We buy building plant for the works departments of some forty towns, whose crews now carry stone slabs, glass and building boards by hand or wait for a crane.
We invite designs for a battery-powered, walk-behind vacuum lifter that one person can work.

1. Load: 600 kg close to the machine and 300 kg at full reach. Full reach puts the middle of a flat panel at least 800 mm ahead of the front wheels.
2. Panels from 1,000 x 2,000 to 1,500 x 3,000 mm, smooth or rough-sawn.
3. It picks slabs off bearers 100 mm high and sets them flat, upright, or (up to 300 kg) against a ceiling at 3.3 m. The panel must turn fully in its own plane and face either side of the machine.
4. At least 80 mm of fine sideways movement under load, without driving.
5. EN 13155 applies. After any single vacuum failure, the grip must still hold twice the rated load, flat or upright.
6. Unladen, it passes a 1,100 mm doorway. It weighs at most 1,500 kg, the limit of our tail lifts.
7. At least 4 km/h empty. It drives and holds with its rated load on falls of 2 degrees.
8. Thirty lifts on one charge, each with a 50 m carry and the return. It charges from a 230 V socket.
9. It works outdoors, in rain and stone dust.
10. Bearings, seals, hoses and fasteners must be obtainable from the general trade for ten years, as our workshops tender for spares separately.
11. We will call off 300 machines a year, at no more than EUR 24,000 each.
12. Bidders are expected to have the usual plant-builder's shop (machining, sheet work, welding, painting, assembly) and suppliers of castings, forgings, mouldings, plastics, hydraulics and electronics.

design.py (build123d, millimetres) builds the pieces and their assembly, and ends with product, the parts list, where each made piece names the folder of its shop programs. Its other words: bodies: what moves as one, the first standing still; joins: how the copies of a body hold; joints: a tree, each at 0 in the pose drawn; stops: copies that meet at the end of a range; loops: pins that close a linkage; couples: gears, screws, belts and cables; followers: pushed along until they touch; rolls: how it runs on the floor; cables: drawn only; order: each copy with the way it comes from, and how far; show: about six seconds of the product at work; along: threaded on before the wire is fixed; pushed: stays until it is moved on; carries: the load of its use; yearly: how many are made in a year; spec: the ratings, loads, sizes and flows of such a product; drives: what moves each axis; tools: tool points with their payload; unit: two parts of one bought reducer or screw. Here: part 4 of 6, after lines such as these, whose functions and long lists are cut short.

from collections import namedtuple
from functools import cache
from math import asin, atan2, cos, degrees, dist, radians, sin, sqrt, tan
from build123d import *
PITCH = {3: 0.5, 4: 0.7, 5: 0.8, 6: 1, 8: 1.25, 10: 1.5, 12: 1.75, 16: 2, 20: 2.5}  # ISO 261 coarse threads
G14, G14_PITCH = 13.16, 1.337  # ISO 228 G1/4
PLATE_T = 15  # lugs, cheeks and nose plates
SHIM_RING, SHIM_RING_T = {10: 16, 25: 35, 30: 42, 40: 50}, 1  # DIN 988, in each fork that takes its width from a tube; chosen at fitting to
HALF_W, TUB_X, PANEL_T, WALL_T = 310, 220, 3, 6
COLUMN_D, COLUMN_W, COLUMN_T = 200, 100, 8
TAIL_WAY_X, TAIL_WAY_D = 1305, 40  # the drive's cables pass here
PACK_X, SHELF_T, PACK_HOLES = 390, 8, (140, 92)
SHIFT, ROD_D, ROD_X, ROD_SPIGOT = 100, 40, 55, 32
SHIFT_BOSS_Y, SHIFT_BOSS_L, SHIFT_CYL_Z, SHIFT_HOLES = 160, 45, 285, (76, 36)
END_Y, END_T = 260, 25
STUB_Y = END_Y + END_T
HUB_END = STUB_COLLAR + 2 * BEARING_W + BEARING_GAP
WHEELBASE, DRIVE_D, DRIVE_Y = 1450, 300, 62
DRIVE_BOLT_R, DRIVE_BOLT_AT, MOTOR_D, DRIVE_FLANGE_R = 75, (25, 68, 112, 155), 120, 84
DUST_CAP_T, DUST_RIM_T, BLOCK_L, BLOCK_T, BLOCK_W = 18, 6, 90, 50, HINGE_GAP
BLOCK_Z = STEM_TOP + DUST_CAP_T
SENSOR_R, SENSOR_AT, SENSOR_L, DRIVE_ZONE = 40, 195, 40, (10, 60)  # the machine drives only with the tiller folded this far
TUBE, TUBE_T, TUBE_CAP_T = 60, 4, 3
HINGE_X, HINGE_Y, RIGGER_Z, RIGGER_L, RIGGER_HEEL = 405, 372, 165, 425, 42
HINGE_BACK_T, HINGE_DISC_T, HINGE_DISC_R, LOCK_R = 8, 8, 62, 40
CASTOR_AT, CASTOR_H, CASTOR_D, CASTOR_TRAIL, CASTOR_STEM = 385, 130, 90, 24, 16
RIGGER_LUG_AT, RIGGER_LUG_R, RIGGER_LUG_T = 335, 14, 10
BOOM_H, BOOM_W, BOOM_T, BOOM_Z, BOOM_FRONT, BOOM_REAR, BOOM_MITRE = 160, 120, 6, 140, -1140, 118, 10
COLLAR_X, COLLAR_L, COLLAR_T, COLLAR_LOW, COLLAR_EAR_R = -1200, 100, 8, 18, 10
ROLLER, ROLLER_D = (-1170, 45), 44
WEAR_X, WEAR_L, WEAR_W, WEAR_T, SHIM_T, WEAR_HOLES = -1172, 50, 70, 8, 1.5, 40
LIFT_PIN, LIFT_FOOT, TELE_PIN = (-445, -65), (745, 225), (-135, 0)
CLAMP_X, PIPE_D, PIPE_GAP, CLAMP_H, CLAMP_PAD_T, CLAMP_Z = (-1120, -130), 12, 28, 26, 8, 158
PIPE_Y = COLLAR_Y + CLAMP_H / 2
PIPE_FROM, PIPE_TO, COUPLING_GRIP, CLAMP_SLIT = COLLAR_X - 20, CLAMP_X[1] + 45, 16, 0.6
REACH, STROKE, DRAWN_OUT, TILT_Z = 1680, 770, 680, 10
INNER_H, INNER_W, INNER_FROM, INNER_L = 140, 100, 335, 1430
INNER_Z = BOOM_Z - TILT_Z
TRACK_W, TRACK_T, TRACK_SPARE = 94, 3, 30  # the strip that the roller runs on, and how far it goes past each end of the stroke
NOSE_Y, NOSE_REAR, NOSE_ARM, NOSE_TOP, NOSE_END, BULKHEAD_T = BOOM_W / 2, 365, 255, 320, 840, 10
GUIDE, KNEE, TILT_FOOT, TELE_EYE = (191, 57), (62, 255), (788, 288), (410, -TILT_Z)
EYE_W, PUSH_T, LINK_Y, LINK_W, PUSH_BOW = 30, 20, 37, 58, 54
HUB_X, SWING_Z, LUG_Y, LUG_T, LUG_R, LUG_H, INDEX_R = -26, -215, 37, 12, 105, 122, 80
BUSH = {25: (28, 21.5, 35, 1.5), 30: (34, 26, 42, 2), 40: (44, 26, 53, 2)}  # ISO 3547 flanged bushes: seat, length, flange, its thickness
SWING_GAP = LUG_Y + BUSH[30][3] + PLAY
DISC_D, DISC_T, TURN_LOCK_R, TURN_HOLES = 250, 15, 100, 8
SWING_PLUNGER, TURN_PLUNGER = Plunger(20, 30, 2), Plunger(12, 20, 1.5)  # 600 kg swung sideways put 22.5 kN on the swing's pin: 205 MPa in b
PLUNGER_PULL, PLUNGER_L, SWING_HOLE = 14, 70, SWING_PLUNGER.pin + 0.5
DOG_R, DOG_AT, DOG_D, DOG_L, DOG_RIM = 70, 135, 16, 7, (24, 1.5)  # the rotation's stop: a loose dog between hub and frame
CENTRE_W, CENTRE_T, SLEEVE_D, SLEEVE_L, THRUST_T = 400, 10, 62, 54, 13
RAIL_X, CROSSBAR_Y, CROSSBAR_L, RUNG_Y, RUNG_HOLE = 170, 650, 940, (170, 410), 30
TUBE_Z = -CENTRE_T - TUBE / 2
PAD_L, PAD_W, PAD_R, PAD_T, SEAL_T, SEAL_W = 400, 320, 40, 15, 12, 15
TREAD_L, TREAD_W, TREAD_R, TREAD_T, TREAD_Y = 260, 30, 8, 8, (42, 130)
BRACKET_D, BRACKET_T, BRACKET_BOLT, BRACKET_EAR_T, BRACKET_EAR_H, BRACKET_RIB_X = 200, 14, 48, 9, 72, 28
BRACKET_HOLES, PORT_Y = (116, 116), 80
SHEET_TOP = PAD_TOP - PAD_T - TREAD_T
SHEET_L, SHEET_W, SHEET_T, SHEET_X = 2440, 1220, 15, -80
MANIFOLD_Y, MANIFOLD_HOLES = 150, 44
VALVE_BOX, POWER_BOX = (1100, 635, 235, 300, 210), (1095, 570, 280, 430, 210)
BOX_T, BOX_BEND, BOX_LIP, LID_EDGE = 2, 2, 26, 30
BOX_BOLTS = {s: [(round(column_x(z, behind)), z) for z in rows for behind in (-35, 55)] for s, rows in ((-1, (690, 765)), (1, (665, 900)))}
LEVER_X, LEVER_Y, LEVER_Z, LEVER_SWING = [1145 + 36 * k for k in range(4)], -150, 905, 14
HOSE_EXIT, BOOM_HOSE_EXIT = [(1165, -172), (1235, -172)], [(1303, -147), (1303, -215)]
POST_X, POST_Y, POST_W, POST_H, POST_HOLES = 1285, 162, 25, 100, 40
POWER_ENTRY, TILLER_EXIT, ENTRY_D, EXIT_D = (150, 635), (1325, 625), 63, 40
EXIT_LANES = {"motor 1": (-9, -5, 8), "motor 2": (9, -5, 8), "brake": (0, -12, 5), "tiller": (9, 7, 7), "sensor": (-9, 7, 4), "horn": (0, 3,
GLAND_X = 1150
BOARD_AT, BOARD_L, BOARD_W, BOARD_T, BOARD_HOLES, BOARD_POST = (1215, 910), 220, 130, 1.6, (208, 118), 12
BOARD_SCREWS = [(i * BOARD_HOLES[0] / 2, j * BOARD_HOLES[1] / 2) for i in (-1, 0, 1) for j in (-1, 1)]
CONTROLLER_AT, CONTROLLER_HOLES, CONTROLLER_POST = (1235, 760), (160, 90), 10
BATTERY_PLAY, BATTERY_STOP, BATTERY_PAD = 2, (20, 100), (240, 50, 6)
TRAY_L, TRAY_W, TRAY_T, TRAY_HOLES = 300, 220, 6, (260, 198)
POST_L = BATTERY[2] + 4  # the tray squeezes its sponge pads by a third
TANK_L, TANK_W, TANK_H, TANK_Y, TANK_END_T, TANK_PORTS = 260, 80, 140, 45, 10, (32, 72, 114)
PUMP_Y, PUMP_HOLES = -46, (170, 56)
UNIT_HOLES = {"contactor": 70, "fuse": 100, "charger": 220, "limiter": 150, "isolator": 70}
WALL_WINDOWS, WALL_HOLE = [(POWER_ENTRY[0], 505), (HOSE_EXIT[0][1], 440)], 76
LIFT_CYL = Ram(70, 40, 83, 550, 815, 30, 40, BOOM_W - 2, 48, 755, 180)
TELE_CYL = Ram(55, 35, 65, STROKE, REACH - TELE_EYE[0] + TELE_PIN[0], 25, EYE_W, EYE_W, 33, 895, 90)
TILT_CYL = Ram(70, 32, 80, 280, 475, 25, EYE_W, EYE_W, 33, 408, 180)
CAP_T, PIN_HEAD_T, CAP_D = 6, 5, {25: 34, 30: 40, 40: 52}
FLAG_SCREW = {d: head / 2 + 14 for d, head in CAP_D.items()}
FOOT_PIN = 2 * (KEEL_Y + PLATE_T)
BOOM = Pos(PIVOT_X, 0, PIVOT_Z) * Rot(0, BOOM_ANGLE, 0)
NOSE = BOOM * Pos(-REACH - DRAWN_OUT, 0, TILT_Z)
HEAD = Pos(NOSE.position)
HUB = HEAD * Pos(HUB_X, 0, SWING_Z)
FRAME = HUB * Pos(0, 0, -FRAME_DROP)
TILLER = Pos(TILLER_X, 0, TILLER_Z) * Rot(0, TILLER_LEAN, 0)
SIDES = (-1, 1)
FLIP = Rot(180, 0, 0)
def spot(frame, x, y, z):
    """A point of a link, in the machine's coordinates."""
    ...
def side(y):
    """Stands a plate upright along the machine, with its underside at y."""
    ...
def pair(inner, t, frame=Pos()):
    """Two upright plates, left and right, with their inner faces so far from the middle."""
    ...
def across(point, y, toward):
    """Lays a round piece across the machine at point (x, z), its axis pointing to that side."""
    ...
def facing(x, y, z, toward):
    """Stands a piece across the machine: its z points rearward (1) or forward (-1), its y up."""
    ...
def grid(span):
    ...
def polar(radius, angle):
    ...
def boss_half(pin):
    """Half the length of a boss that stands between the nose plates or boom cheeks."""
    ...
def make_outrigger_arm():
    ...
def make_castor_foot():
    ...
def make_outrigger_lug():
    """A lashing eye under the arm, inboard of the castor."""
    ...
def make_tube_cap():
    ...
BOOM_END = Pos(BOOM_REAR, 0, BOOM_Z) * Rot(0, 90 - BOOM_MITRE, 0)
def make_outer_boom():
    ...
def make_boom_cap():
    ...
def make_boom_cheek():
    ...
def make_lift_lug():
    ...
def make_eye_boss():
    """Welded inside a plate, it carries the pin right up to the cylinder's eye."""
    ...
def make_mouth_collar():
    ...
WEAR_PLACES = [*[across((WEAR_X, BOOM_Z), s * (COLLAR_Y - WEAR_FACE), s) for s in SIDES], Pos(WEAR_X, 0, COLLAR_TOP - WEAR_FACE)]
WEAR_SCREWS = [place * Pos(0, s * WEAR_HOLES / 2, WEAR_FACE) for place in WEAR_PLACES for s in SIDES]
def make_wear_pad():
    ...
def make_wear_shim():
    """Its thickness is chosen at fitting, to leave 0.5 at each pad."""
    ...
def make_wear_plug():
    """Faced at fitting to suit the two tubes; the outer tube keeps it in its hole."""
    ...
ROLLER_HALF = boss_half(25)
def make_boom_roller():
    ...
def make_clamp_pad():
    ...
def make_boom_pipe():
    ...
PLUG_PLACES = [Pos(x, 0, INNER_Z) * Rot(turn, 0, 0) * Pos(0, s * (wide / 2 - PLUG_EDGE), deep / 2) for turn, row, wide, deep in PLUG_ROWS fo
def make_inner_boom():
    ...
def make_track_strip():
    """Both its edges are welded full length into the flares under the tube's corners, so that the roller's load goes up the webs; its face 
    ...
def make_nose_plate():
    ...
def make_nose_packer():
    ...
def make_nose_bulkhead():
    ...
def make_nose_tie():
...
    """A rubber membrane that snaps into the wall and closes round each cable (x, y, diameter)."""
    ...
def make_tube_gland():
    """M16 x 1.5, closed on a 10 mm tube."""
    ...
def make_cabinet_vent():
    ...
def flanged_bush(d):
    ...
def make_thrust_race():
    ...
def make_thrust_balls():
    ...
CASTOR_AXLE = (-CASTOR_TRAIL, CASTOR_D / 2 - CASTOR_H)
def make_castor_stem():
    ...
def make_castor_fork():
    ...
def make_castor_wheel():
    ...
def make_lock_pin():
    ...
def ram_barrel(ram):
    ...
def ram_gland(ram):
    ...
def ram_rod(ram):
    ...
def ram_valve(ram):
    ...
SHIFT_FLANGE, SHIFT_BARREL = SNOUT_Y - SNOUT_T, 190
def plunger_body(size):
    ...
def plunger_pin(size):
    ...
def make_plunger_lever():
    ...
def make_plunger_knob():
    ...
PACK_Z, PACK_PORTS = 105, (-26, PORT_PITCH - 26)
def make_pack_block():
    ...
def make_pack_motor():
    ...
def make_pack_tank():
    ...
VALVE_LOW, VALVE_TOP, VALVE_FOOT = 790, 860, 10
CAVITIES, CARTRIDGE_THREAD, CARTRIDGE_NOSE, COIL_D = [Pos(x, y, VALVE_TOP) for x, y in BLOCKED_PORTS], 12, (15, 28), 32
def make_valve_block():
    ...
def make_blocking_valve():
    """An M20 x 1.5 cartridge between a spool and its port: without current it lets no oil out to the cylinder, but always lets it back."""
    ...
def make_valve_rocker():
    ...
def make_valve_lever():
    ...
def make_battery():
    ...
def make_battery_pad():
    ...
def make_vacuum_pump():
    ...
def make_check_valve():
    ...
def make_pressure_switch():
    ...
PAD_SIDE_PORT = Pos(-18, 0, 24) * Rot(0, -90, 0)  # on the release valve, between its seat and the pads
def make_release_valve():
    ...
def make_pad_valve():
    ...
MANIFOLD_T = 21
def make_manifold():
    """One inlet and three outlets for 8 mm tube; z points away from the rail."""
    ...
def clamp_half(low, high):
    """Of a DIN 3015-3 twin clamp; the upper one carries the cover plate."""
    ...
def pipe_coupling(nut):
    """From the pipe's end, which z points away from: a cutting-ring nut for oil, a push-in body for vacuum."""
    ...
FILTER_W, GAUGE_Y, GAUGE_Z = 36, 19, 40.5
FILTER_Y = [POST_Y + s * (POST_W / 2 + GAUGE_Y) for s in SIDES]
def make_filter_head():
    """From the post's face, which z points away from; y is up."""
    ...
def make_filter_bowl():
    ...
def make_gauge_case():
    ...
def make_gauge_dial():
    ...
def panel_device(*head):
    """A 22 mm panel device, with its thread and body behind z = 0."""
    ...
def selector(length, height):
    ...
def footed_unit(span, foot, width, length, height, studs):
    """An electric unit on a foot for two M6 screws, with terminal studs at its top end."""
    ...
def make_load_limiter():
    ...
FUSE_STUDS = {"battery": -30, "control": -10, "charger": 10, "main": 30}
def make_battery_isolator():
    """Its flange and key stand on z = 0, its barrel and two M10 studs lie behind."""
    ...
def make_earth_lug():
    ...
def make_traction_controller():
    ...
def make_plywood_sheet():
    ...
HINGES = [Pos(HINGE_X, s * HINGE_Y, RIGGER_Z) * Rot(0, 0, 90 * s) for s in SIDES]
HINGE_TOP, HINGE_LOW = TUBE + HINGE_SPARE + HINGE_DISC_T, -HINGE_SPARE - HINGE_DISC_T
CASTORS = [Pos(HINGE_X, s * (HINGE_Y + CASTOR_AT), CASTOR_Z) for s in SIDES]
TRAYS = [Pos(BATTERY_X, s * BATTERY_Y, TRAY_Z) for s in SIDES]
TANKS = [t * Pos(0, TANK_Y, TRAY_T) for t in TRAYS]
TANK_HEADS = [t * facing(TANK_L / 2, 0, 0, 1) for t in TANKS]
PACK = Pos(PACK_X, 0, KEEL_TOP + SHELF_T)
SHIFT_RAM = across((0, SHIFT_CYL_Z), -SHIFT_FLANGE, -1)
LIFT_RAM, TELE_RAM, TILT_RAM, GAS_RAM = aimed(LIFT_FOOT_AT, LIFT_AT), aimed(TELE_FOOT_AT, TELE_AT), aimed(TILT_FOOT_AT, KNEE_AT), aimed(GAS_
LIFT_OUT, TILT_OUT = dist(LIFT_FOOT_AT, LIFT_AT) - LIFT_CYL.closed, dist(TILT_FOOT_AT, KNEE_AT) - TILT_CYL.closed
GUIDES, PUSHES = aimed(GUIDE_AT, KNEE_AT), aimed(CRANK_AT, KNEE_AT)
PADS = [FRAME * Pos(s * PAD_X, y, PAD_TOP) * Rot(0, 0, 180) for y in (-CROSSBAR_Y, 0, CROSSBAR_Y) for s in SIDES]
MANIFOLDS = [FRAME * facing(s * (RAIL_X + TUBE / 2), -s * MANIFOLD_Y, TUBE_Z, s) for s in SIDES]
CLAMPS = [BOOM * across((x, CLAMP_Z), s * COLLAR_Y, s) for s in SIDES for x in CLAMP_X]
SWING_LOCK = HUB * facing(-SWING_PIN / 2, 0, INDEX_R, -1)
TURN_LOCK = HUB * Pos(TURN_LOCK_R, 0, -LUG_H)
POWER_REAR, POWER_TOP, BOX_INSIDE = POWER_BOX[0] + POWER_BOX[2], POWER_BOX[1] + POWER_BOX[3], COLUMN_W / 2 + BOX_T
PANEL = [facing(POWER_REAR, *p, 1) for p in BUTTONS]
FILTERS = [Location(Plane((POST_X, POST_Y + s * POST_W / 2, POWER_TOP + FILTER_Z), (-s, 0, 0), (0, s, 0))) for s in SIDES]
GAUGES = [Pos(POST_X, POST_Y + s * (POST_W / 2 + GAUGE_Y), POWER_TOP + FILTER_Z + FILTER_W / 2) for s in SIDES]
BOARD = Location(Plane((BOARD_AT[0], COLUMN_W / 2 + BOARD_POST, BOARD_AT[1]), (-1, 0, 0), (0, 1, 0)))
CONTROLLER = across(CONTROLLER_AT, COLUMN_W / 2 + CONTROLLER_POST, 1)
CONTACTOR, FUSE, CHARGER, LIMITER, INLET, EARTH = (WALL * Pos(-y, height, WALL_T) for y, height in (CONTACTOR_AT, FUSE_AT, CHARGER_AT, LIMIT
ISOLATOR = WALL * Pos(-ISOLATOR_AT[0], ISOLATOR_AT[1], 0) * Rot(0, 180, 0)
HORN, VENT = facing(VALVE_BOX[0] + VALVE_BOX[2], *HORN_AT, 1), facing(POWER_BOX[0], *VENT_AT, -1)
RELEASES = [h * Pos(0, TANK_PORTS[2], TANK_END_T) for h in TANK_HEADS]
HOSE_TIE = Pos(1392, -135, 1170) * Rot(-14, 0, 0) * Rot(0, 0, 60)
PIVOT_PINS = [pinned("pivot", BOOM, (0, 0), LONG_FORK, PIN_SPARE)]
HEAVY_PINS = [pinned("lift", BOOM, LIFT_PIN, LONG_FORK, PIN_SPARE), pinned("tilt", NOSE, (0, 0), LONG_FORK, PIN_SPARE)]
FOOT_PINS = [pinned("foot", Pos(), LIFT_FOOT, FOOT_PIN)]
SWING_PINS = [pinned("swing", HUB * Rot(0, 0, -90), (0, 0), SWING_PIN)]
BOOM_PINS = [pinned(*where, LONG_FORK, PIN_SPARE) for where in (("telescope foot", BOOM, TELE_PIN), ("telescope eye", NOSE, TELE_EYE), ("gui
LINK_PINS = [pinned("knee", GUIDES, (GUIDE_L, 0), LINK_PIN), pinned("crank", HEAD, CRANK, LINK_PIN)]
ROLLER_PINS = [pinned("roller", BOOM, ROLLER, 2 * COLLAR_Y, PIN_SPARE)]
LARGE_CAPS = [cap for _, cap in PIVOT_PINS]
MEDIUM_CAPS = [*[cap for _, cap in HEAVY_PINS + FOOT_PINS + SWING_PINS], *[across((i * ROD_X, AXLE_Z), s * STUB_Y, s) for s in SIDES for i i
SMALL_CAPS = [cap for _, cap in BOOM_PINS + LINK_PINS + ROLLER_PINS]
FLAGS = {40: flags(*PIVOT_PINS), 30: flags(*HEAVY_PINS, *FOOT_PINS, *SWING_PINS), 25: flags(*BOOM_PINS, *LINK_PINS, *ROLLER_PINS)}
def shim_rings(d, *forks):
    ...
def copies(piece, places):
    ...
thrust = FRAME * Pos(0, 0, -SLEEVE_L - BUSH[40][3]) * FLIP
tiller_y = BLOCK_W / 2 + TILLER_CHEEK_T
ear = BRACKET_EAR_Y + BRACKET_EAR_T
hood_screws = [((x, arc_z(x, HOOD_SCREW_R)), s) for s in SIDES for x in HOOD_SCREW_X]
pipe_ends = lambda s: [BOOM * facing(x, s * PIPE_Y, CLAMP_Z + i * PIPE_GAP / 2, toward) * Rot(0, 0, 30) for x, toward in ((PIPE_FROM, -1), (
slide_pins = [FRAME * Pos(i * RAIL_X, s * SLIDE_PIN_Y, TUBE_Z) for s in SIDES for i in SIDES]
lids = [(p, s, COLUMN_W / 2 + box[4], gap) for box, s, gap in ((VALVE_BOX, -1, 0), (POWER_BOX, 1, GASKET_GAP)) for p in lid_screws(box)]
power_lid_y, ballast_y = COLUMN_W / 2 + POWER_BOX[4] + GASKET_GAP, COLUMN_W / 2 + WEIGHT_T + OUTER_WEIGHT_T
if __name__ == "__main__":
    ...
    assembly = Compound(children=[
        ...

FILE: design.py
        *copies(make_outrigger_arm(), [h * Pos(0, 0, TUBE / 2) for h in HINGES]),  # Outrigger arm
        *copies(make_castor_foot(), CASTORS),  # Castor foot
        *copies(make_outrigger_lug(), [h * Pos(RIGGER_LUG_AT, 0, 0) * side(RIGGER_LUG_T / 2) for h in HINGES]),  # Outrigger lug
        *copies(make_castor_stem(), CASTORS),  # Castor stem
        *copies(make_castor_fork(), CASTORS),  # Castor fork
        *copies(make_castor_wheel(), [c * across(CASTOR_AXLE, 0, 1) for c in CASTORS]),  # Castor wheel
        *copies(hex_bolt(16, 100), [*[h * Pos(0, 0, HINGE_TOP) for h in HINGES], TILLER * across((0, 0), tiller_y, 1)]),  # Hinge bolt
        *copies(lock_nut(16), [*[h * Pos(0, 0, HINGE_LOW) * FLIP for h in HINGES], TILLER * across((0, 0), -tiller_y, -1), SHIFT_RAM * Pos(0, 0, STUB_Y - SHIFT_FLANGE)]),  # Nut M16
        *copies(make_lock_pin(), [h * Pos(LOCK_R, 0, HINGE_TOP) for h in HINGES]),  # Lock pin
        BOOM * make_outer_boom(),  # Outer boom-1
        BOOM * BOOM_END * make_boom_cap(),  # Boom cap-1
        *copies(make_boom_cheek(), pair(BOOM_W / 2, PLATE_T, BOOM)),  # Boom cheek
        *copies(make_lift_lug(), pair(BOOM_W / 2, PLATE_T, BOOM)),  # Lift lug
        *copies(make_eye_boss(), [f * across(p, s * NOSE_Y, -s) for f, p in ((BOOM, TELE_PIN), (NOSE, TELE_EYE), (NOSE, TILT_FOOT)) for s in SIDES]),  # Eye boss
        BOOM * make_mouth_collar(),  # Mouth collar-1
        *copies(make_wear_pad(), [BOOM * p for p in WEAR_PLACES]),  # Wear pad
        *copies(ring(6, 7, -6, 0), [BOOM * p * Pos(0, 0, -COLLAR_T - SHIM_T) for p in WEAR_SCREWS]),  # Wear pad insert
        *copies(make_wear_shim(), [BOOM * p * Pos(0, 0, WEAR_T) for p in WEAR_PLACES]),  # Wear shim
        *copies(button_screw(6, 16), [BOOM * p for p in WEAR_SCREWS]),  # Wear pad screw
        BOOM * across(ROLLER, -ROLLER_HALF, 1) * make_boom_roller(),  # Boom roller-1
        *copies(make_clamp_pad(), [BOOM * across((CLAMP_X[1], CLAMP_Z), s * BOOM_W / 2, s) for s in SIDES]),  # Clamp pad
        *copies(clamp_half(0, (CLAMP_H - CLAMP_SLIT) / 2), CLAMPS),  # Pipe clamp
        *copies(clamp_half((CLAMP_H + CLAMP_SLIT) / 2, CLAMP_H + 2), CLAMPS),  # Clamp cover
        *copies(socket_screw(6, 35), [c * Pos(0, 0, CLAMP_H + 2) for c in CLAMPS]),  # Clamp screw
        *copies(make_boom_pipe(), [BOOM * Pos(PIPE_FROM, s * PIPE_Y, CLAMP_Z + i * PIPE_GAP / 2) for s in SIDES for i in SIDES]),  # Boom pipe
        *copies(pipe_coupling(True), pipe_ends(-1)),  # Oil coupling
        *copies(pipe_coupling(False), pipe_ends(1)),  # Vacuum coupling
        NOSE * make_inner_boom(),  # Inner boom-1
        NOSE * Pos(REACH + ROLLER[0] + STROKE / 2, 0, INNER_Z - INNER_H / 2 - TRACK_T) * make_track_strip(),  # Track strip-1
        *copies(make_wear_plug(), [NOSE * p for p in PLUG_PLACES]),  # Wear plug
        *copies(make_nose_plate(), pair(NOSE_Y, PLATE_T, NOSE)),  # Nose plate
        *copies(make_nose_packer(), pair(INNER_W / 2, NOSE_Y - INNER_W / 2, NOSE * Pos(INNER_FROM, 0, INNER_Z))),  # Nose packer
        NOSE * facing(INNER_FROM, 0, INNER_Z, -1) * make_nose_bulkhead(),  # Nose bulkhead-1
        NOSE * facing(NOSE_END, 0, (NOSE_ARM + NOSE_TOP) / 2, 1) * make_nose_tie(),  # Nose tie-1
        *copies(make_guide_link(), pair(LINK_Y, PLATE_T, GUIDES)),  # Guide link
        GUIDES * across((0, 0), -boss_half(25), 1) * make_guide_sleeve(),  # Guide sleeve-1
        *copies(make_push_link(), pair(PUSH_Y, PUSH_T, PUSHES)),  # Push link
        PUSHES * across((PUSH_L / 2, PUSH_BOW), -PUSH_Y, 1) * make_link_strut(),  # Link strut-1
        *copies(flanged_bush(25), [f * across(p, s * y, s) for f, p, y in ((BOOM, ROLLER, ROLLER_HALF), (GUIDES, (0, 0), boss_half(25)), (PUSHES, (0, 0), PUSH_Y + PUSH_T), (PUSHES, (PUSH_L, 0), PUSH_Y + PUSH_T)) for s in SIDES]),  # Small bush
        LIFT_RAM * ram_barrel(LIFT_CYL),  # Lift barrel-1
        LIFT_RAM * ram_gland(LIFT_CYL),  # Lift gland-1
        LIFT_RAM * ram_valve(LIFT_CYL),  # Lift valve-1
        LIFT_RAM * Pos(LIFT_OUT, 0, 0) * ram_rod(LIFT_CYL),  # Lift rod-1
        TELE_RAM * ram_barrel(TELE_CYL),  # Telescope barrel-1
        TELE_RAM * ram_gland(TELE_CYL),  # Telescope gland-1
        TELE_RAM * ram_valve(TELE_CYL),  # Telescope valve-1
        TELE_RAM * Pos(DRAWN_OUT, 0, 0) * ram_rod(TELE_CYL),  # Telescope rod-1
        TILT_RAM * ram_barrel(TILT_CYL),  # Tilt barrel-1
        TILT_RAM * ram_gland(TILT_CYL),  # Tilt gland-1
        TILT_RAM * ram_valve(TILT_CYL),  # Tilt valve-1
        TILT_RAM * Pos(TILT_OUT, 0, 0) * ram_rod(TILT_CYL),  # Tilt rod-1
        *copies(make_pivot_pin(), [p for p, _ in PIVOT_PINS]),  # Pivot pin
        *copies(make_heavy_pin(), [p for p, _ in HEAVY_PINS]),  # Heavy pin

        *copies(make_load_pin(), [p for p, _ in FOOT_PINS]),  # Load pin
        *copies(make_swing_pin(), [p for p, _ in SWING_PINS]),  # Swing pin
        *copies(make_boom_pin(), [p for p, _ in BOOM_PINS]),  # Boom pin
        *copies(make_link_pin(), [p for p, _ in LINK_PINS]),  # Link pin
        *copies(make_roller_pin(), [p for p, _ in ROLLER_PINS]),  # Roller pin
        *copies(make_large_cap(), LARGE_CAPS),  # Large cap
        *copies(make_medium_cap(), MEDIUM_CAPS),  # Medium cap
        *copies(make_small_cap(), SMALL_CAPS),  # Small cap
        *copies(sunk_screw(8, 20), [p * Pos(0, 0, CAP_T) for p in LARGE_CAPS + MEDIUM_CAPS + SMALL_CAPS]),  # Cap screw
        *copies(make_large_flag(), FLAGS[40]),  # Large flag
        *copies(make_medium_flag(), FLAGS[30]),  # Medium flag
        *copies(make_small_flag(), FLAGS[25]),  # Small flag
        *copies(sunk_screw(6, 12), [flag * Pos(0, FLAG_SCREW[d], PIN_HEAD_T) for d in FLAGS for flag in FLAGS[d]]),  # Flag screw
        *shim_rings(40, (BOOM, (0, 0))),  # Large shim ring
        *shim_rings(30, (NOSE, (0, 0))),  # Medium shim ring
        *shim_rings(25, (NOSE, GUIDE), (BOOM, ROLLER)),  # Small shim ring
        *copies(make_head_plate(), pair(LINK_Y, PLATE_T, HEAD)),  # Head plate
        HEAD * across((0, 0), -boss_half(30), 1) * make_tilt_boss(),  # Tilt boss-1
        HUB * facing(-SWING_GAP, 0, 0, -1) * make_front_swing_plate(),  # Front swing plate-1
        HUB * facing(SWING_GAP, 0, 0, 1) * make_rear_swing_plate(),  # Rear swing plate-1
        *copies(make_hub_lug(), [HUB * facing(s * (LUG_Y - LUG_T), 0, 0, s) for s in SIDES]),  # Hub lug
        HUB * facing(-LUG_Y, 0, 0, 1) * make_swing_boss(),  # Swing boss-1
        *copies(flanged_bush(30), [*[HEAD * across((0, 0), s * boss_half(30), s) for s in SIDES], *[HUB * facing(s * LUG_Y, 0, 0, s) for s in SIDES]]),  # Medium bush
        HUB * Pos(0, 0, -LUG_H - DISC_T) * make_hub_disc(),  # Hub disc-1
        HUB * Pos(0, 0, -LUG_H - DISC_T) * FLIP * make_spindle(),  # Spindle-1
        thrust * make_thrust_race(),  # Thrust race-1
        thrust * make_thrust_balls(),  # Thrust balls-1
        SWING_LOCK * plunger_body(SWING_PLUNGER),  # Swing lock body-1
        SWING_LOCK * plunger_pin(SWING_PLUNGER),  # Swing lock pin-1
        SWING_LOCK * Pos(0, -9, PLUNGER_L + 12) * Rot(90, 0, 0) * make_plunger_lever(),  # Swing lock lever-1
        TURN_LOCK * plunger_body(TURN_PLUNGER),  # Turn lock body-1
        TURN_LOCK * plunger_pin(TURN_PLUNGER),  # Turn lock pin-1
        TURN_LOCK * Pos(0, 0, PLUNGER_L + 22) * make_plunger_knob(),  # Turn lock knob-1
        FRAME * Pos(*polar(DOG_R, DOG_AT)) * make_stop_dog(),  # Stop dog-1
        FRAME * Pos(0, 0, -CENTRE_T) * make_centre_plate(),  # Centre plate-1
        FRAME * Pos(0, 0, -SLEEVE_L) * make_frame_sleeve(),  # Frame sleeve-1
        *copies(make_sleeve_rib(), [FRAME * Rot(0, 0, a) * Pos(SLEEVE_D / 2, 0, -CENTRE_T) * side(CENTRE_T / 2) for a in (180, 0, 270, 90)]),  # Sleeve rib
        *copies(make_frame_rail(), [FRAME * Pos(s * RAIL_X, 0, TUBE_Z) * Rot(0, 0, -90 * s) for s in SIDES]),  # Frame rail
        *copies(make_frame_rung(), [FRAME * Pos(0, s * y, TUBE_Z) for y in RUNG_Y for s in SIDES]),  # Frame rung
        *copies(grommet(RUNG_HOLE, TUBE_T), [FRAME * across((0, TUBE_Z), s * y + i * TUBE / 2, i) for i in SIDES for y in RUNG_Y for s in SIDES]),  # Rung grommet
        *copies(make_middle_arm(), [FRAME * Pos(0, 0, TUBE_Z) * Rot(0, 0, a) for a in (180, 0)]),  # Middle arm
        *copies(make_crossbar(), [FRAME * Pos(0, s * CROSSBAR_Y, TUBE_Z) for s in SIDES]),  # Crossbar
        *copies(make_crossbar_slide(), [FRAME * Pos(i * RAIL_X, s * FRAME_RAIL_HALF, TUBE_Z) * Rot(0, 0, -90 * s) for s in SIDES for i in SIDES]),  # Crossbar slide
        *copies(make_tube_cap(), [*[FRAME * facing(s * CROSSBAR_L / 2, y, TUBE_Z, s) for y in (-CROSSBAR_Y, 0, CROSSBAR_Y) for s in SIDES], *[h * facing(RIGGER_L, 0, TUBE / 2, 1) for h in HINGES]]),  # Tube cap
        *copies(shoulder_screw(10, TUBE), [p * Pos(0, 0, TUBE / 2) for p in slide_pins]),  # Slide bolt
        *copies(make_pad_bracket(), PADS),  # Pad bracket
        *copies(make_pad_plate(), [p * Pos(0, 0, -PAD_T) for p in PADS]),  # Pad plate
        *copies(make_pad_seal(), [p * Pos(0, 0, -PAD_T - SEAL_T) for p in PADS]),  # Pad seal
        *copies(make_pad_tread(), [p * Pos(0, s * y, -PAD_T - TREAD_T) for p in PADS for y in TREAD_Y for s in SIDES]),  # Pad tread
        *copies(socket_screw(6, 22), [p * Pos(x, y, BRACKET_T) for p in PADS for x, y in grid(BRACKET_HOLES)]),  # Pad screw
        *copies(shoulder_screw(12, LONG_SHOULDER), [p * across((0, BRACKET_BOLT), -ear, -1) for p in PADS]),  # Pad bolt
        *copies(lock_nut(10), [p * across((0, BRACKET_BOLT), LONG_SHOULDER - ear, 1) for p in PADS]),  # Nut M10
        *copies(make_pad_valve(), [p * Pos(0, PORT_Y, 0) for p in PADS]),  # Pad valve
        *copies(make_manifold(), MANIFOLDS),  # Manifold
        *copies(socket_screw(4, 25), [m * Pos(s * MANIFOLD_HOLES / 2, 0, MANIFOLD_T) for m in MANIFOLDS for s in SIDES]),  # Manifold screw
        FRAME * Pos(SHEET_X, 0, SHEET_TOP) * make_plywood_sheet(),  # Plywood sheet-1
        Pos(0, 0, 0) * make_valve_cabinet(),  # Valve cabinet-1
        facing(VALVE_BOX[0] + BOX_T, 0, 0, -1) * make_cabinet_front(),  # Cabinet front-1
        Pos(0, 0, 0) * make_power_cabinet(),  # Power cabinet-1
        facing(POWER_BOX[0], 0, 0, 1) * make_power_front(),  # Power front-1
        facing(POWER_REAR - BOX_T, 0, 0, 1) * make_button_panel(),  # Button panel-1
        side(-COLUMN_W / 2 - VALVE_BOX[4]) * make_valve_lid(),  # Valve lid-1
        side(power_lid_y + BOX_T) * make_power_lid(),  # Power lid-1
        side(power_lid_y) * Pos(POWER_REAR - POWER_BOX[2] / 2, POWER_TOP - POWER_BOX[3] / 2) * make_lid_gasket(),  # Lid gasket-1
        *copies(make_clinch_nut(), [*[across(p, s * (y - BOX_T), -s) for p, s, y, _ in lids], *[across(p, s * (HALF_W - PANEL_T), -s) for p, s in hood_screws]]),  # Clinch nut
        *copies(button_screw(5, 10), [across(p, s * (y + gap + BOX_T), s) for p, s, y, gap in lids]),  # Lid screw
        *copies(button_screw(8, 10), [*[across(p, -BOX_INSIDE, -1) for p in BOX_BOLTS[-1][:2]], *[across(p, BOX_INSIDE, 1) for p in BOX_BOLTS[1]]]),  # Cabinet screw
        *copies(grommet(40), [Pos(x, y, VALVE_BOX[1] + VALVE_BOX[3]) for x, y in BOOM_HOSE_EXIT]),  # Small grommet
        *copies(grommet(50), [Pos(x, y, VALVE_BOX[1]) * FLIP for x, y in HOSE_EXIT]),  # Large grommet
        HOSE_TIE * make_cable_tie(),  # Cable tie-1
        facing(POWER_BOX[0], *POWER_ENTRY, -1) * cable_entry(ENTRY_D, ENTRY_LANES),  # Large cable entry-1
        across(TILLER_EXIT, COLUMN_W / 2, -1) * cable_entry(EXIT_D, EXIT_LANES.values()),  # Small cable entry-1
        *copies(make_tube_gland(), [Pos(GLAND_X, y, POWER_TOP) for y in FILTER_Y]),  # Tube gland
        *copies(plain_nut(16, 22, 5), [Pos(GLAND_X, y, POWER_TOP - BOX_T) * FLIP for y in FILTER_Y]),  # Gland nut
        VENT * make_cabinet_vent(),  # Cabinet vent-1
        Pos(0, 0, 0) * make_valve_block(),  # Valve block-1
        *copies(make_blocking_valve(), CAVITIES),  # Blocking valve
        *copies(make_valve_rocker(), [Pos(x, LEVER_Y, LEVER_Z) for x in LEVER_X]),  # Valve rocker
        *copies(make_valve_lever(), [Pos(x, LEVER_Y, LEVER_Z + 22) for x in LEVER_X]),  # Valve lever
        *copies(socket_screw(8, 20), [across(p, -BOX_INSIDE - VALVE_FOOT, -1) for p in BOX_BOLTS[-1][2:]]),  # Valve screw
        *copies(ring(3, 4.2, 0, BOARD_POST), [BOARD * Pos(x, y, -BOARD_POST) for x, y in BOARD_SCREWS]),  # Board standoff
        BOARD * make_relay_board(),  # Relay board-1
        *copies(button_screw(3, 6), [BOARD * Pos(x, y, BOARD_T) for x, y in BOARD_SCREWS]),  # Board screw
        *copies(ring(5, 7.1, 0, CONTROLLER_POST), [CONTROLLER * Pos(x, y, -CONTROLLER_POST) for x, y in grid(CONTROLLER_HOLES)]),  # Controller standoff
        CONTROLLER * Pos(0, 0, BOX_T - CONTROLLER_POST) * make_heat_plate(),  # Heat plate-1
        CONTROLLER * make_traction_controller(),  # Traction controller-1
        *copies(button_screw(5, 10), [CONTROLLER * Pos(x, y, 4) for x, y in grid(CONTROLLER_HOLES)]),  # Controller screw
        PANEL[0] * selector(22, 20),  # Key switch-1
        PANEL[1] * selector(28, 14),  # Vacuum selector-1
        PANEL[2] * panel_device((14.5, 0), (14.5, 6), (12, 16, 4), (0, 16)),  # Alarm lamp-1
        PANEL[3] * panel_device((14.5, 0), (14.5, 10), (10, 10), (10, 18), (15, 18), (15, 30, 3), (0, 30)),  # Stop button-1
        PANEL[4] * panel_device((14.5, 0), (14.5, 10, 1), (11, 10), (11, 13, 1), (0, 13)),  # Release button-1
        PANEL[5] * panel_device((14.5, 0), (14.5, 12, 3), (0, 12)),  # Buzzer-1
        HORN * panel_device((14.5, 0), (14.5, 12, 3), (0, 12)),  # Horn-1
        *copies(plain_nut(22, 26, 2.5), [*[p * Pos(0, 0, -BOX_T) * FLIP for p in PANEL], INLET, HORN * Pos(0, 0, -BOX_T) * FLIP]),  # Panel nut
        Pos(POST_X, POST_Y, POWER_TOP) * make_filter_post(),  # Filter post-1
        *copies(socket_screw(6, 12), [Pos(POST_X + s * POST_HOLES / 2, POST_Y, POWER_TOP - BOX_T) * FLIP for s in SIDES]),  # Post screw
        *copies(make_filter_head(), FILTERS),  # Filter head
        *copies(make_filter_bowl(), [g * Pos(0, 0, -FILTER_W) for g in GAUGES]),  # Filter bowl
        *copies(socket_screw(5, 45), [f * Pos(s * FILTER_HOLES / 2, 0, FILTER_W) for f in FILTERS for s in SIDES]),  # Filter screw
        *copies(make_gauge_case(), GAUGES),  # Gauge case
        *copies(make_gauge_dial(), [g * facing(14, 0, GAUGE_Z, 1) for g in GAUGES]),  # Gauge dial
        PACK * make_pack_block(),  # Pack block-1
        PACK * across((0, PACK_Z), 60, 1) * make_pack_motor(),  # Pack motor-1
        PACK * across((0, PACK_Z), -60, -1) * make_pack_tank(),  # Pack tank-1
        *copies(socket_screw(8, 20), [PACK * Pos(x, y, 12) for x, y in grid(PACK_HOLES)]),  # Pack screw
        CONTACTOR * footed_unit(UNIT_HOLES["contactor"], 30, 48, 70, 50, [(-13, 20), (13, 20)]),  # Main contactor-1
        FUSE * footed_unit(UNIT_HOLES["fuse"], 30, 80, 36, 26, [(x, 0) for x in FUSE_STUDS.values()]),  # Main fuse-1
        CHARGER * footed_unit(UNIT_HOLES["charger"], 60, 200, 110, 52, [(-70, 35), (-40, 35)]),  # Charger-1
        LIMITER * make_load_limiter(),  # Load limiter-1
        INLET * Pos(0, 0, -WALL_T) * FLIP * panel_device((14.5, 0), (14.5, 4), (13, 4), (13, 20, 2), (0, 20)),  # Mains inlet-1
        ISOLATOR * make_battery_isolator(),  # Battery isolator-1
        EARTH * make_earth_lug(),  # Earth lug-1
        EARTH * Pos(0, 0, 2) * socket_screw(6, 8),  # Earth screw-1
        *copies(socket_screw(6, 12), [u * Pos(s * UNIT_HOLES[k] / 2, 0, 6) for u, k in ((CONTACTOR, "contactor"), (FUSE, "fuse"), (CHARGER, "charger"), (LIMITER, "limiter"), (ISOLATOR, "isolator")) for s in SIDES]),  # Unit screw
        *copies(make_battery(), [t * Pos(0, 0, -POST_L) for t in TRAYS]),  # Battery
        *copies(make_battery_pad(), [t * Pos(0, s * BATTERY_PAD[1], 0) for t in TRAYS for s in SIDES]),  # Battery pad
        *copies(make_vacuum_tray(), TRAYS),  # Vacuum tray
        *copies(socket_screw(8, 20), [t * Pos(x, y, TRAY_T) for t in TRAYS for x, y in grid(TRAY_HOLES)]),  # Tray screw
        *copies(make_reservoir(), [t * Pos(-TANK_L / 2, 0, TANK_H / 2) for t in TANKS]),  # Reservoir
        *copies(make_reservoir_end(), [t * facing(-TANK_L / 2, 0, 0, -1) for t in TANKS]),  # Reservoir end
        *copies(make_reservoir_head(), TANK_HEADS),  # Reservoir head
        *copies(make_check_valve(), [h * Pos(0, TANK_PORTS[1], TANK_END_T) for h in TANK_HEADS]),  # Check valve
        *copies(make_pressure_switch(), [h * Pos(0, TANK_PORTS[0], TANK_END_T) for h in TANK_HEADS]),  # Vacuum switch
        *copies(make_release_valve(), RELEASES),  # Release valve
        *copies(make_pressure_switch(), [valve * PAD_SIDE_PORT for valve in RELEASES]),  # Warning switch
        *copies(make_vacuum_pump(), [t * Pos(0, PUMP_Y, TRAY_T) for t in TRAYS]),  # Vacuum pump
        *copies(button_screw(5, 10), [t * Pos(x, PUMP_Y + y, TRAY_T + 5) for t in TRAYS for x, y in grid(PUMP_HOLES)]),  # Pump screw
    ])


def n(piece, *numbers):
    """Names of copies."""
    return [f"{piece}-{k}" for k in numbers or (1,)]


def run(piece, first, last):
    return n(piece, *range(first, last + 1))


def both(*pieces):
    return [name for piece in pieces for name in n(piece, 1, 2)]


def one(*pieces):
    return [f"{piece}-1" for piece in pieces]


def nth(k, *pieces):
    return [f"{piece}-{k}" for piece in pieces]


YELLOW, BLACK, BLUE, ZINC = "#f0a818 paint", "#1c1d20 paint", "#1f3fa6 plastic", "zinc steel"
S235, S355 = "mild steel S235", "structural steel S355"


def made(material, finish, names, **more):
    return {name: {"folder": name.lower().replace(" ", "_"), "material": material, "finish": finish, **more} for name in names.split(", ")}


def unit(name, material, parts):
    """The parts of one bought unit: piece, finish, grams, and its threads."""
    return {piece: {"bought": name, "material": material, "finish": finish, "grams": grams, **({"threads": threads} if threads else {})} for piece, finish, grams, *threads in parts}


def thread(male, d, start, end, pitch=None):
    return {"male": male, "d": d, "pitch": pitch or PITCH[d], "from": list(start), "to": list(end)}


G14_STUD = thread(True, G14, (0, 0, 0), (0, 0, -9), G14_PITCH)
PANEL_STUD = thread(True, 22, (0, 0, 0), (0, 0, -14), 1)
plunger_stud = lambda size: thread(True, size.thread, (0, 0, 0), (0, 0, -PLATE_T), size.pitch)
g14_port = lambda place, depth: thread(False, G14, spot(place, 0, 0, 0), spot(place, 0, 0, -depth), G14_PITCH)
M20_END = lambda z, length: {"threads": [thread(True, 20, (0, 0, z + 6), (0, 0, z + length))]}
drive_holes = lambda s: [thread(False, 8, (*polar(DRIVE_BOLT_R, -a), s * DRIVE_Y), (*polar(DRIVE_BOLT_R, -a), s * (DRIVE_Y - 10))) for a in DRIVE_BOLT_AT]


def cylinder(name, ram, grams, valve="load-holding valve and hand lowering screw"):
    parts = [(f"{name} {part}", finish, g) for part, finish, g in zip(("barrel", "gland", "valve", "rod"), (BLACK, ZINC, ZINC, "chrome"), grams)]
    return unit(f"hydraulic cylinder {ram.bore}/{ram.rod} x {ram.stroke} with {valve}, stroke sensor 4 to 20 mA, bushed eyes for {ram.pin} mm pins, 18 MPa", "steel", parts)


# Every screw that has no lock nut is set with medium threadlocker
STANDARD = {
    "ISO7380 M5x10": "Hood screw, Lid screw, Controller screw, Pump screw, Clip screw", "ISO7380 M3x6": "Board screw", "ISO7380 M4x6": "Strip screw", "ISO7380 M6x16": "Wear pad screw", "ISO7380 M8x10": "Cabinet screw",
    "ISO4762 M4x25": "Manifold screw", "ISO4762 M5x45": "Filter screw", "ISO4762 M6x8": "Earth screw", "ISO4762 M6x12": "Post screw, Unit screw", "ISO4762 M6x22": "Pad screw", "ISO4762 M6x35": "Clamp screw",
    "ISO4762 M8x20": "Valve screw, Pack screw, Tray screw", "ISO4762 M8x22": "Drive screw", "ISO4762 M8x60": "Gas spring bolt", "ISO4762 M8x75": "Grip bolt",
    "ROD M20x220": "Weight bolt", "ISO4032 M20": "Weight nut", "ISO4035 M12x1": "Thin nut", "ISO10642 M6x12": "Flag screw", "ISO10642 M8x20": "Cap screw, Shift screw", "ISO10642 M12x35": "Hanger screw",
    "ISO4017 M12x20": "Wheel bolt", "ISO4017 M16x100": "Hinge bolt", **{f"ISO7040 M{d}": f"Nut M{d}" for d in (8, 10, 16, 20)},
    "INSERT M6x6": "Wear pad insert", "CLINCH M5": "Clinch nut", "STANDOFF M3x12": "Board standoff", "STANDOFF M5x10": "Controller standoff",
}
PLATED = ("Cap screw", "Flag screw", "Clamp screw", "Strip screw", "Lid screw", "Hood screw", "Weight bolt", "Weight nut")

PIECES = {
    **made(S355, YELLOW, "Floor, Side rail, Cross member, Keel, Snout plate, Rear wall, Rear shelf, Rear skirt, Column, Column cap, Column ear, Pivot boss, Shift boss, Tail beam, Steering peg, Weight boss, Weight hanger, "
           "Pack shelf, Battery post, Battery stop, Hinge back, Hinge disc, Hinge stop, Outrigger arm, Outrigger lug, Castor foot, Tube cap, Tiller block, Tiller cheek, Sensor cheek, Tiller tie, Outer boom, Boom cap, Boom cheek, Lift lug, Mouth collar, Clamp pad, "
           "Guide link, Guide sleeve, Push link, Link strut, Head plate, Tilt boss, Front swing plate, Rear swing plate, Hub lug, Swing boss, Hub disc, Centre plate, Frame sleeve, Sleeve rib, Frame rail, Frame rung, Middle arm, Crossbar, Crossbar slide"),
    **made(S235, YELLOW, "Snout front, Wheel wall, Side panel"),
    **made(S355, BLACK, "Steering tube, End plate, Wheel hub, Fork crown, Fork leg, Tiller ear, Tiller arm, Inner boom, Nose plate, Nose packer, Nose bulkhead, Nose tie, Eye boss"),
    **made(S355, BLACK, "Stub axle", **M20_END(HUB_END - 1, 33)),
    **made(S355, BLACK, "Steering stem", **M20_END(BLOCK_Z + BLOCK_T - 1, 33)),
    **made(S355, YELLOW, "Spindle", **M20_END(SPINDLE_L, 31)),
    **made(S235, BLACK, "Inner weight, Left weight, Right weight, Rear weight, Boom pipe, Vacuum tray, Reservoir, Reservoir end, Reservoir head"),
    **made("steel DC01", BLACK, "Valve cabinet, Cabinet front, Power cabinet, Power front, Button panel, Valve lid, Power lid, Tiller strip"),
    **made("alloy steel 42CrMo4", ZINC, "Pivot pin, Heavy pin, Swing pin, Boom pin, Link pin, Roller pin"),
    **made("alloy steel 42CrMo4", "chrome", "Shift rod"),
    **made("steel C45", "blackened steel", "Boom roller"),
    **made("steel C45", ZINC, "Stop dog"),
    **made("wear steel 450 HB", BLACK, "Track strip"),
    **made("free-cutting steel 11SMnPb30", ZINC, "Small cap, Medium cap, Large cap, Bearing spacer, Hinge sleeve"),
    **made("free-cutting steel 11SMnPb30", "blackened steel", "Dust cap"),
    **made(S355, ZINC, "Nut washer"),
    **made(S355, BLACK, "Small flag, Medium flag, Large flag"),
    **made("steel DC01", ZINC, "Wear shim, Fork shim"),
    **made("phosphor bronze", "bronze", "Hinge shim"),
    **made("acetal (POM)", "black plastic", "Wear pad, Wear plug"),
    **made("ABS", BLUE, "Hood"),
    **made("aluminium A356", BLACK, "Pad bracket"),
    **made("aluminium 6061-T6", BLACK, "Pad plate, Filter post"),
    **made("aluminium 6061-T6", "aluminium", "Heat plate"),
    **made("foam", "black rubber", "Pad seal, Lid gasket"),
    **made("rubber", "black rubber", "Pad tread"),
    **made("FR4", "green", "Relay board"),
    **{piece: {"bought": name, **({"finish": ZINC} if piece in PLATED else {})} for name, pieces in STANDARD.items() for piece in pieces.split(", ")},
    **{piece: {"bought": f"flanged composite bush {d} x {BUSH[d][0]} x {BUSH[d][1]}, flange {BUSH[d][2]}", "material": "mild steel strip with sintered bronze and PTFE lining", "finish": "bronze", "grams": grams}
       for piece, d, grams in (("Small bush", 25, 25), ("Medium bush", 30, 48), ("Large bush", 40, 65))},
    **{piece: {"bought": f"rubber grommet for a {d} mm hole, {d} x {d - 8}, {panel} mm panel", "material": "rubber", "finish": "black rubber", "grams": round(d * panel / 10), "flexible": True}
       for piece, d, panel in (("Small grommet", 40, BOX_T), ("Large grommet", 50, BOX_T), ("Rung grommet", RUNG_HOLE, TUBE_T), ("Wall grommet", WALL_HOLE, WALL_T), ("Tail grommet", TAIL_WAY_D, COLUMN_T))},
    **{piece: {"bought": f"shoulder screw {d} x {length}, M{d - 2}, ISO 7379, 12.9, zinc flake ISO 10683", "material": "alloy steel 12.9", "finish": ZINC, "grams": grams, "threads": [thread(True, d - 2, (0, 0, -length), (0, 0, -length - SHOULDER[d][2]))]}
       for piece, d, length, grams in (("Slide bolt", 10, TUBE, 51), ("Stop bolt", 10, LONG_SHOULDER, 64), ("Pad bolt", 12, LONG_SHOULDER, 94))},
    **unit("parallel key DIN 6885 A 12 x 8 x 45", "steel C45", [("Stem key", "steel", 32)]),
    **{piece: {"bought": f"shim ring {d} x {SHIM_RING[d]} x {SHIM_RING_T}, DIN 988", "material": "steel", "finish": ZINC, "grams": grams} for piece, d, grams in (("Stop washer", 10, 1), ("Small shim ring", 25, 4), ("Medium shim ring", 30, 5), ("Large shim ring", 40, 6))},
    **unit("eye bolt M12, DIN 580, 340 kg", "steel", [("Eye bolt", "blackened steel", 163, thread(True, 12, (0, 0, 0), (0, 0, -20.5)))]),
    **unit("rotary shaft seal 52 x 68 x 8, DIN 3760 AS, NBR", "rubber NBR", [("Stem seal", "black rubber", 22)]),
    **unit("cone grease nipple M6 x 1, 16 long, DIN 71412", "steel", [("Grease nipple", ZINC, 3, thread(True, 6, (0, 0, 0), (0, 0, -5.5)))]),
    **unit("rubber-lined P-clip 18, DIN 3016, for M5", "steel", [("Cable clip", ZINC, 10)]),
    "Cable tie": {"bought": "cable tie 4.8 wide, cut off", "material": "PA6", "finish": "white plastic", "grams": 1, "flexible": True},
    **unit("membrane cable entry for a 63 mm hole, 2 mm panel, 16 ways, IP65", "rubber EPDM", [("Large cable entry", "black rubber", 16)]),
    **unit("membrane cable entry for a 40 mm hole, 2 mm panel, 6 ways, IP65", "rubber EPDM", [("Small cable entry", "black rubber", 8)]),
    **unit("cable gland M16x1.5, 5 to 10 mm, with face seal, IP68", "PA6", [("Tube gland", "black plastic", 7, thread(True, 16, (0, 0, 0), (0, 0, -7), 1.5))]),
    **unit("gland lock nut M16x1.5, 22 across flats, 5 high", "PA6", [("Gland nut", "black plastic", 2, thread(False, 16, (0, 0, 0), (0, 0, 5), 1.5))]),
    **unit("membrane vent plug M12x1, IP68", "PA6", [("Cabinet vent", "black plastic", 4, thread(True, 12, (0, 0, 0), (0, 0, -10), 1))]),
    **unit("ball bearing 6208-2RS, 40 x 80 x 18", "bearing steel 100Cr6", [("Wheel bearing inner", "ground steel", 170), ("Wheel bearing outer", "ground steel", 200)]),
    **unit("taper roller bearing 32008, 40 x 68 x 19", "bearing steel 100Cr6", [("Taper cup", "ground steel", 89), ("Taper cone", "ground steel", 181)]),
    **unit("greased thrust ball bearing 40 x 60 x 13, size 51108", "bearing steel 100Cr6", [("Thrust race", "ground steel", 40), ("Thrust balls", "ground steel", 80)]),
    **unit("solid industrial wheel 400 x 100, five holes on 130, 1300 kg at 6 km/h", "steel", [("Front rim", BLACK, 5000)]),
    **unit("solid industrial wheel 400 x 100, five holes on 130, 1300 kg at 6 km/h", "rubber", [("Front tyre", "black rubber", 10000)]),
    **unit("drive wheel 300 x 100 with 24 V 1800 W motor, planetary reducer 25:1 and spring brake, 1200 kg", "steel", [
        ("Drive motor", "aluminium", 8500, *drive_holes(-1)), ("Drive gear case", BLACK, 6000, *drive_holes(1)), ("Drive brake", "#77726a paint", 2500), ("Drive rotor", "steel", 4500), ("Drive hub", BLACK, 10000)]),
    **unit("drive wheel 300 x 100 with 24 V 1800 W motor, planetary reducer 25:1 and spring brake, 1200 kg", "rubber", [("Drive tyre", "black rubber", 3500)]),
    **unit("heavy swivel castor 90 x 36 polyurethane, stem M16 x 18, 300 kg", "steel", [("Castor stem", ZINC, 300, thread(True, CASTOR_STEM, (0, 0, 0), (0, 0, 18))), ("Castor fork", ZINC, 500), ("Castor wheel", "#3a3a3e plastic", 400)]),
    **unit("locking pin 12 x 92 with knob", "stainless steel 304", [("Lock pin", "stainless steel", 140)]),
    **unit("gas spring 10/22, stroke 60, 900 N, sleeve eyes", "steel", [("Gas spring barrel", BLACK, 220), ("Gas spring rod", "chrome", 130)]),
    **unit("tiller head 24 V with butterfly throttle, belly switch, horn button and battery gauge", "PA6-GF30", [("Tiller head", "black plastic", 1500), ("Tiller cover", "#aab4bf plastic", 500), ("Belly button", "#e03030 plastic", 150), ("Throttle wing", "#b8bcc2 plastic", 50)]),
    **unit("inductive proximity switch M12x1, flush, 4 mm, 24 V 0.2 A, IP67", "brass", [("Tiller sensor", "nickel", 30, thread(True, 12, (0, 0, 0), (0, 0, SENSOR_L - 6), 1))]),
    **cylinder("Lift", LIFT_CYL, (11500, 2300, 1100, 8000)),
    **cylinder("Telescope", TELE_CYL, (7600, 600, 1500, 8600), "load-holding valve, 9.5 MPa port relief on the full bore and hand lowering screw"),
    **cylinder("Tilt", TILT_CYL, (4900, 1100, 2000, 3600)),
    **unit(f"hydraulic cylinder 40/25 x {SHIFT}, front flange, M16 rod end, 0.6 mm orifice in each port, 18 MPa", "steel", [
        ("Shift barrel", BLACK, 1900, *[thread(False, 8, (x, y, 0), (x, y, -12)) for x, y in grid(SHIFT_HOLES)]), ("Shift piston", "chrome", 1000, thread(True, 16, (0, 0, END_Y - SHIFT_FLANGE + 5), (0, 0, STUB_Y - SHIFT_FLANGE + 22)))]),
    **unit("heavy sprung index plunger M30x2, hardened pin 20, travel 14, with lever", "steel", [("Swing lock body", ZINC, 330, plunger_stud(SWING_PLUNGER)), ("Swing lock pin", ZINC, 230), ("Swing lock lever", "black plastic", 40)]),
    **unit("sprung index plunger M20x1.5, pin 12, travel 14, with knob", "steel", [("Turn lock body", ZINC, 180, plunger_stud(TURN_PLUNGER)), ("Turn lock pin", ZINC, 110), ("Turn lock knob", "black plastic", 15)]),
    **unit("hydraulic power pack 24 V 2000 W, 6 l/min, relief valve 18 MPa, 5 l tank, start solenoid", "steel", [("Pack block", "aluminium", 5500), ("Pack motor", BLACK, 10000), ("Pack tank", "white plastic", 5500)]),
    **unit("monoblock hand valve, four spring-centred spools with a pump microswitch for each way, port cavities M20x1.5, 40 l/min", "cast iron", [
        ("Valve block", "dark grey paint", 9000, *[thread(False, 20, spot(c, 0, 0, 0), spot(c, 0, 0, -CARTRIDGE_THREAD - 4), 1.5) for c in CAVITIES]), ("Valve rocker", ZINC, 50, thread(False, 8, (0, 0, 22), (0, 0, 9)))]),
    **unit("2/2 solenoid poppet cartridge valve M20x1.5 with seals, normally closed, free reverse flow, 24 V 8 W, 15 l/min, 25 MPa", "steel", [("Blocking valve", "black plastic", 250, thread(True, 20, (0, 0, 0), (0, 0, -CARTRIDGE_THREAD), 1.5))]),
    **unit("valve lever M8 x 100 with grip", "steel", [("Valve lever", "black plastic", 60, thread(True, 8, (0, 0, 0), (0, 0, -12)))]),
    **unit("deep-cycle AGM battery 12 V 120 Ah", "ABS", [("Battery", "#2b2b2e plastic", 35000)]),
    **unit("self-adhesive EPDM sponge strip 50 x 6, 240 long", "foam", [("Battery pad", "black rubber", 10)]),
    **unit("diaphragm vacuum pump 24 V 60 W, 40 l/min, -90 kPa, on rubber feet", "aluminium", [("Vacuum pump", "aluminium", 1900)]),
    **unit("vacuum check valve G1/4 with face seal, 10 mm push-in", "brass", [("Check valve", "nickel", 50, G14_STUD)]),
    **unit("vacuum switch G1/4 with face seal, closes at -80 kPa and opens at -85, 24 V 2 A", "brass", [("Vacuum switch", "black plastic", 90, G14_STUD)]),
    **unit("twin vacuum switch G1/4 with face seal, contacts closed below -75 and -20 kPa, 24 V 2 A", "brass", [("Warning switch", "black plastic", 100, G14_STUD)]),
    **unit("programmable load moment limiter 24 V 5 W, four 4 to 20 mA inputs, three monitored 2 A outputs, M12 sockets, IP67", "aluminium", [("Load limiter", "black plastic", 550)]),

    **unit("load pin 30 x 72, 75 kN, 4 to 20 mA, IP67", "stainless steel 420", [("Load pin", "stainless steel", 450, thread(False, 8, (0, 0, FOOT_PIN), (0, 0, FOOT_PIN - 18)))]),
    **unit("3/2 solenoid release valve G1/4 with face seal, 24 V 8 W, open to vacuum without current", "brass", [("Release valve", "brass", 260, G14_STUD, g14_port(PAD_SIDE_PORT, 11))]),
    **unit("mini shut-off valve G1/4 with face seal, 8 mm push-in", "brass", [("Pad valve", "nickel", 70, G14_STUD)]),
    **unit("push-in manifold, four 8 mm ports", "aluminium", [("Manifold", "aluminium", 130)]),
    **unit("twin pipe clamp DIN 3015-3, 12 mm, lower half", "aluminium", [("Pipe clamp", "aluminium", 45)]),
    **unit("twin pipe clamp DIN 3015-3, 12 mm, upper half with cover plate", "aluminium", [("Clamp cover", "aluminium", 65)]),
    **unit("cutting-ring coupling 12L, ISO 8434-1, with swaged hose tail DN6, 25 MPa", "steel", [("Oil coupling", ZINC, 70)]),
    **unit("push-in coupling for 12 mm pipe, with reducer for 8 or 10 mm tube", "brass", [("Vacuum coupling", "nickel", 40)]),
    **unit("vacuum filter with G1/4 gauge port, 10 mm push-in", "aluminium", [("Filter head", "aluminium", 160, thread(False, G14, (0, FILTER_W / 2, GAUGE_Y), (0, FILTER_W / 2 - 13, GAUGE_Y), G14_PITCH)), ("Filter bowl", "#7fb2d8 plastic", 20)]),
    **unit("vacuum gauge 63, -100 to 0 kPa, G1/4 below", "stainless steel 304", [("Gauge case", "stainless steel", 130, thread(True, G14, (0, 0, 0), (0, 0, -11), G14_PITCH)), ("Gauge dial", "white paint", 5)]),
    **unit("key switch 22 mm, off and on, 24 V 10 A", "PA6-GF30", [("Key switch", "black plastic", 60, PANEL_STUD)]),
    **unit("selector switch 22 mm, grip and release, spring return to the middle, 24 V 5 A", "PA6-GF30", [("Vacuum selector", "black plastic", 50, PANEL_STUD)]),
    **unit("signal lamp 22 mm, red LED, 24 V 0.5 W", "PC", [("Alarm lamp", "#d8202c plastic", 25, PANEL_STUD)]),
    **unit("emergency stop button 22 mm, 30 mm mushroom, 2 NC, 24 V 10 A", "PA6-GF30", [("Stop button", "#d8202c plastic", 60, PANEL_STUD)]),
    **unit("push button 22 mm, 24 V 5 A, green", "PC", [("Release button", "#1fae6a plastic", 40, PANEL_STUD)]),
    **unit("panel buzzer 22 mm, 24 V 0.5 W, sounds from 6 V", "PC", [("Buzzer", "#4a2024 plastic", 25, PANEL_STUD)]),
    **unit("panel horn 22 mm, 24 V 3 W, 100 dB", "PC", [("Horn", "black plastic", 35, PANEL_STUD)]),
    **unit("hex lock nut M22x1, 26 across flats, 2.5 high", "brass", [("Panel nut", "nickel", 4, thread(False, 22, (0, 0, 0), (0, 0, 2.5), 1))]),
    **unit("traction controller 24 V 150 A with brake output, inhibit and creep inputs", "aluminium", [("Traction controller", "black plastic", 1100)]),
    **unit("main contactor 24 V 200 A", "PA6-GF30", [("Main contactor", "black plastic", 600)]),
    **unit("covered fuse block, one feed and three fuses: 200 A, 20 A and 15 A", "PA6-GF30", [("Main fuse", "black plastic", 150)]),
    **unit("sealed on-board battery charger 230 V to 24 V 15 A, with mains fuse, thermal cut-out and a normally closed drive interlock contact, 24 V 5 A", "aluminium", [("Charger", "aluminium", 1800)]),
    **unit("round mains inlet 22 mm, 230 V 10 A, two poles and earth, IP67, with cap", "PA6-GF30", [("Mains inlet", "black plastic", 40, PANEL_STUD)]),
    **unit("battery isolator switch 24 V 250 A, two-hole flange, two M10 studs, removable key, IP67", "PA6-GF30", [("Battery isolator", "black plastic", 220)]),
    **unit("ring terminal M6 for 1.5 mm2, with toothed washer", "brass", [("Earth lug", "nickel", 3)]),
    "Plywood sheet": {"bought": "plywood sheet 2440 x 1220 x 15", "material": "plywood", "finish": "#c9aea4 paint", "grams": 24000, "prop": True},
}

# Each pin with its cap and screw, and its flag and screw
PINNED = {
    "pivot": one("Pivot pin", "Large cap", "Cap screw", "Large flag", "Flag screw"),
    **{name: [pin_copy, f"Medium cap-{k}", f"Cap screw-{1 + k}", f"Medium flag-{k}", f"Flag screw-{1 + k}"]
       for k, (name, pin_copy) in enumerate(zip(("lift", "tilt", "foot", "swing"), [*both("Heavy pin"), *one("Load pin", "Swing pin")]), 1)},
    **{name: [pin_copy, f"Small cap-{k}", f"Cap screw-{9 + k}", f"Small flag-{k}", f"Flag screw-{5 + k}"]
       for k, (name, pin_copy) in enumerate(zip(("telescope foot", "telescope eye", "guide", "tilt foot", "knee", "crank", "roller"), [*run("Boom pin", 1, 4), *both("Link pin"), "Roller pin-1"]), 1)},
}
HANDS = ((1, -1, "left"), (2, 1, "right"))
LEVERS = ("shift lever", "lift lever", "telescope lever", "tilt lever")

BODIES = {
    "chassis": one("Floor"),
    "axle": [*both("Shift rod", "End plate", "Stub axle", "Bearing spacer", "Nut washer", "Nut M20"), "Shift piston-1", "Nut M16-4", *run("Wheel bearing inner", 1, 4), *run("Medium cap", 5, 8), *run("Cap screw", 6, 9)],
    **{f"{hand} wheel": [*nth(k, "Wheel hub", "Front rim", "Front tyre"), *run("Wheel bearing outer", 2 * k - 1, 2 * k), *run("Wheel bolt", 5 * k - 4, 5 * k)] for k, _, hand in HANDS},
    "fork": [*one("Fork crown", "Steering stem", "Dust cap", "Stem key", "Drive motor", "Drive gear case", "Drive brake", "Tiller block", "Tiller tie", "Stop washer", "Stop bolt"), *both("Fork leg", "Fork shim", "Taper cone"),
             *one("Tiller cheek", "Sensor cheek", "Tiller sensor", "Thin nut", "Cable clip", "Clip screw"), *run("Drive screw", 1, 8), *nth(3, "Nut washer", "Nut M20", "Nut M16", "Hinge bolt", "Hinge sleeve"), *n("Hinge shim", 5, 6), "Nut M8-7"],
    "drive wheel": one("Drive hub", "Drive tyre"),
    "drive rotor": one("Drive rotor"),
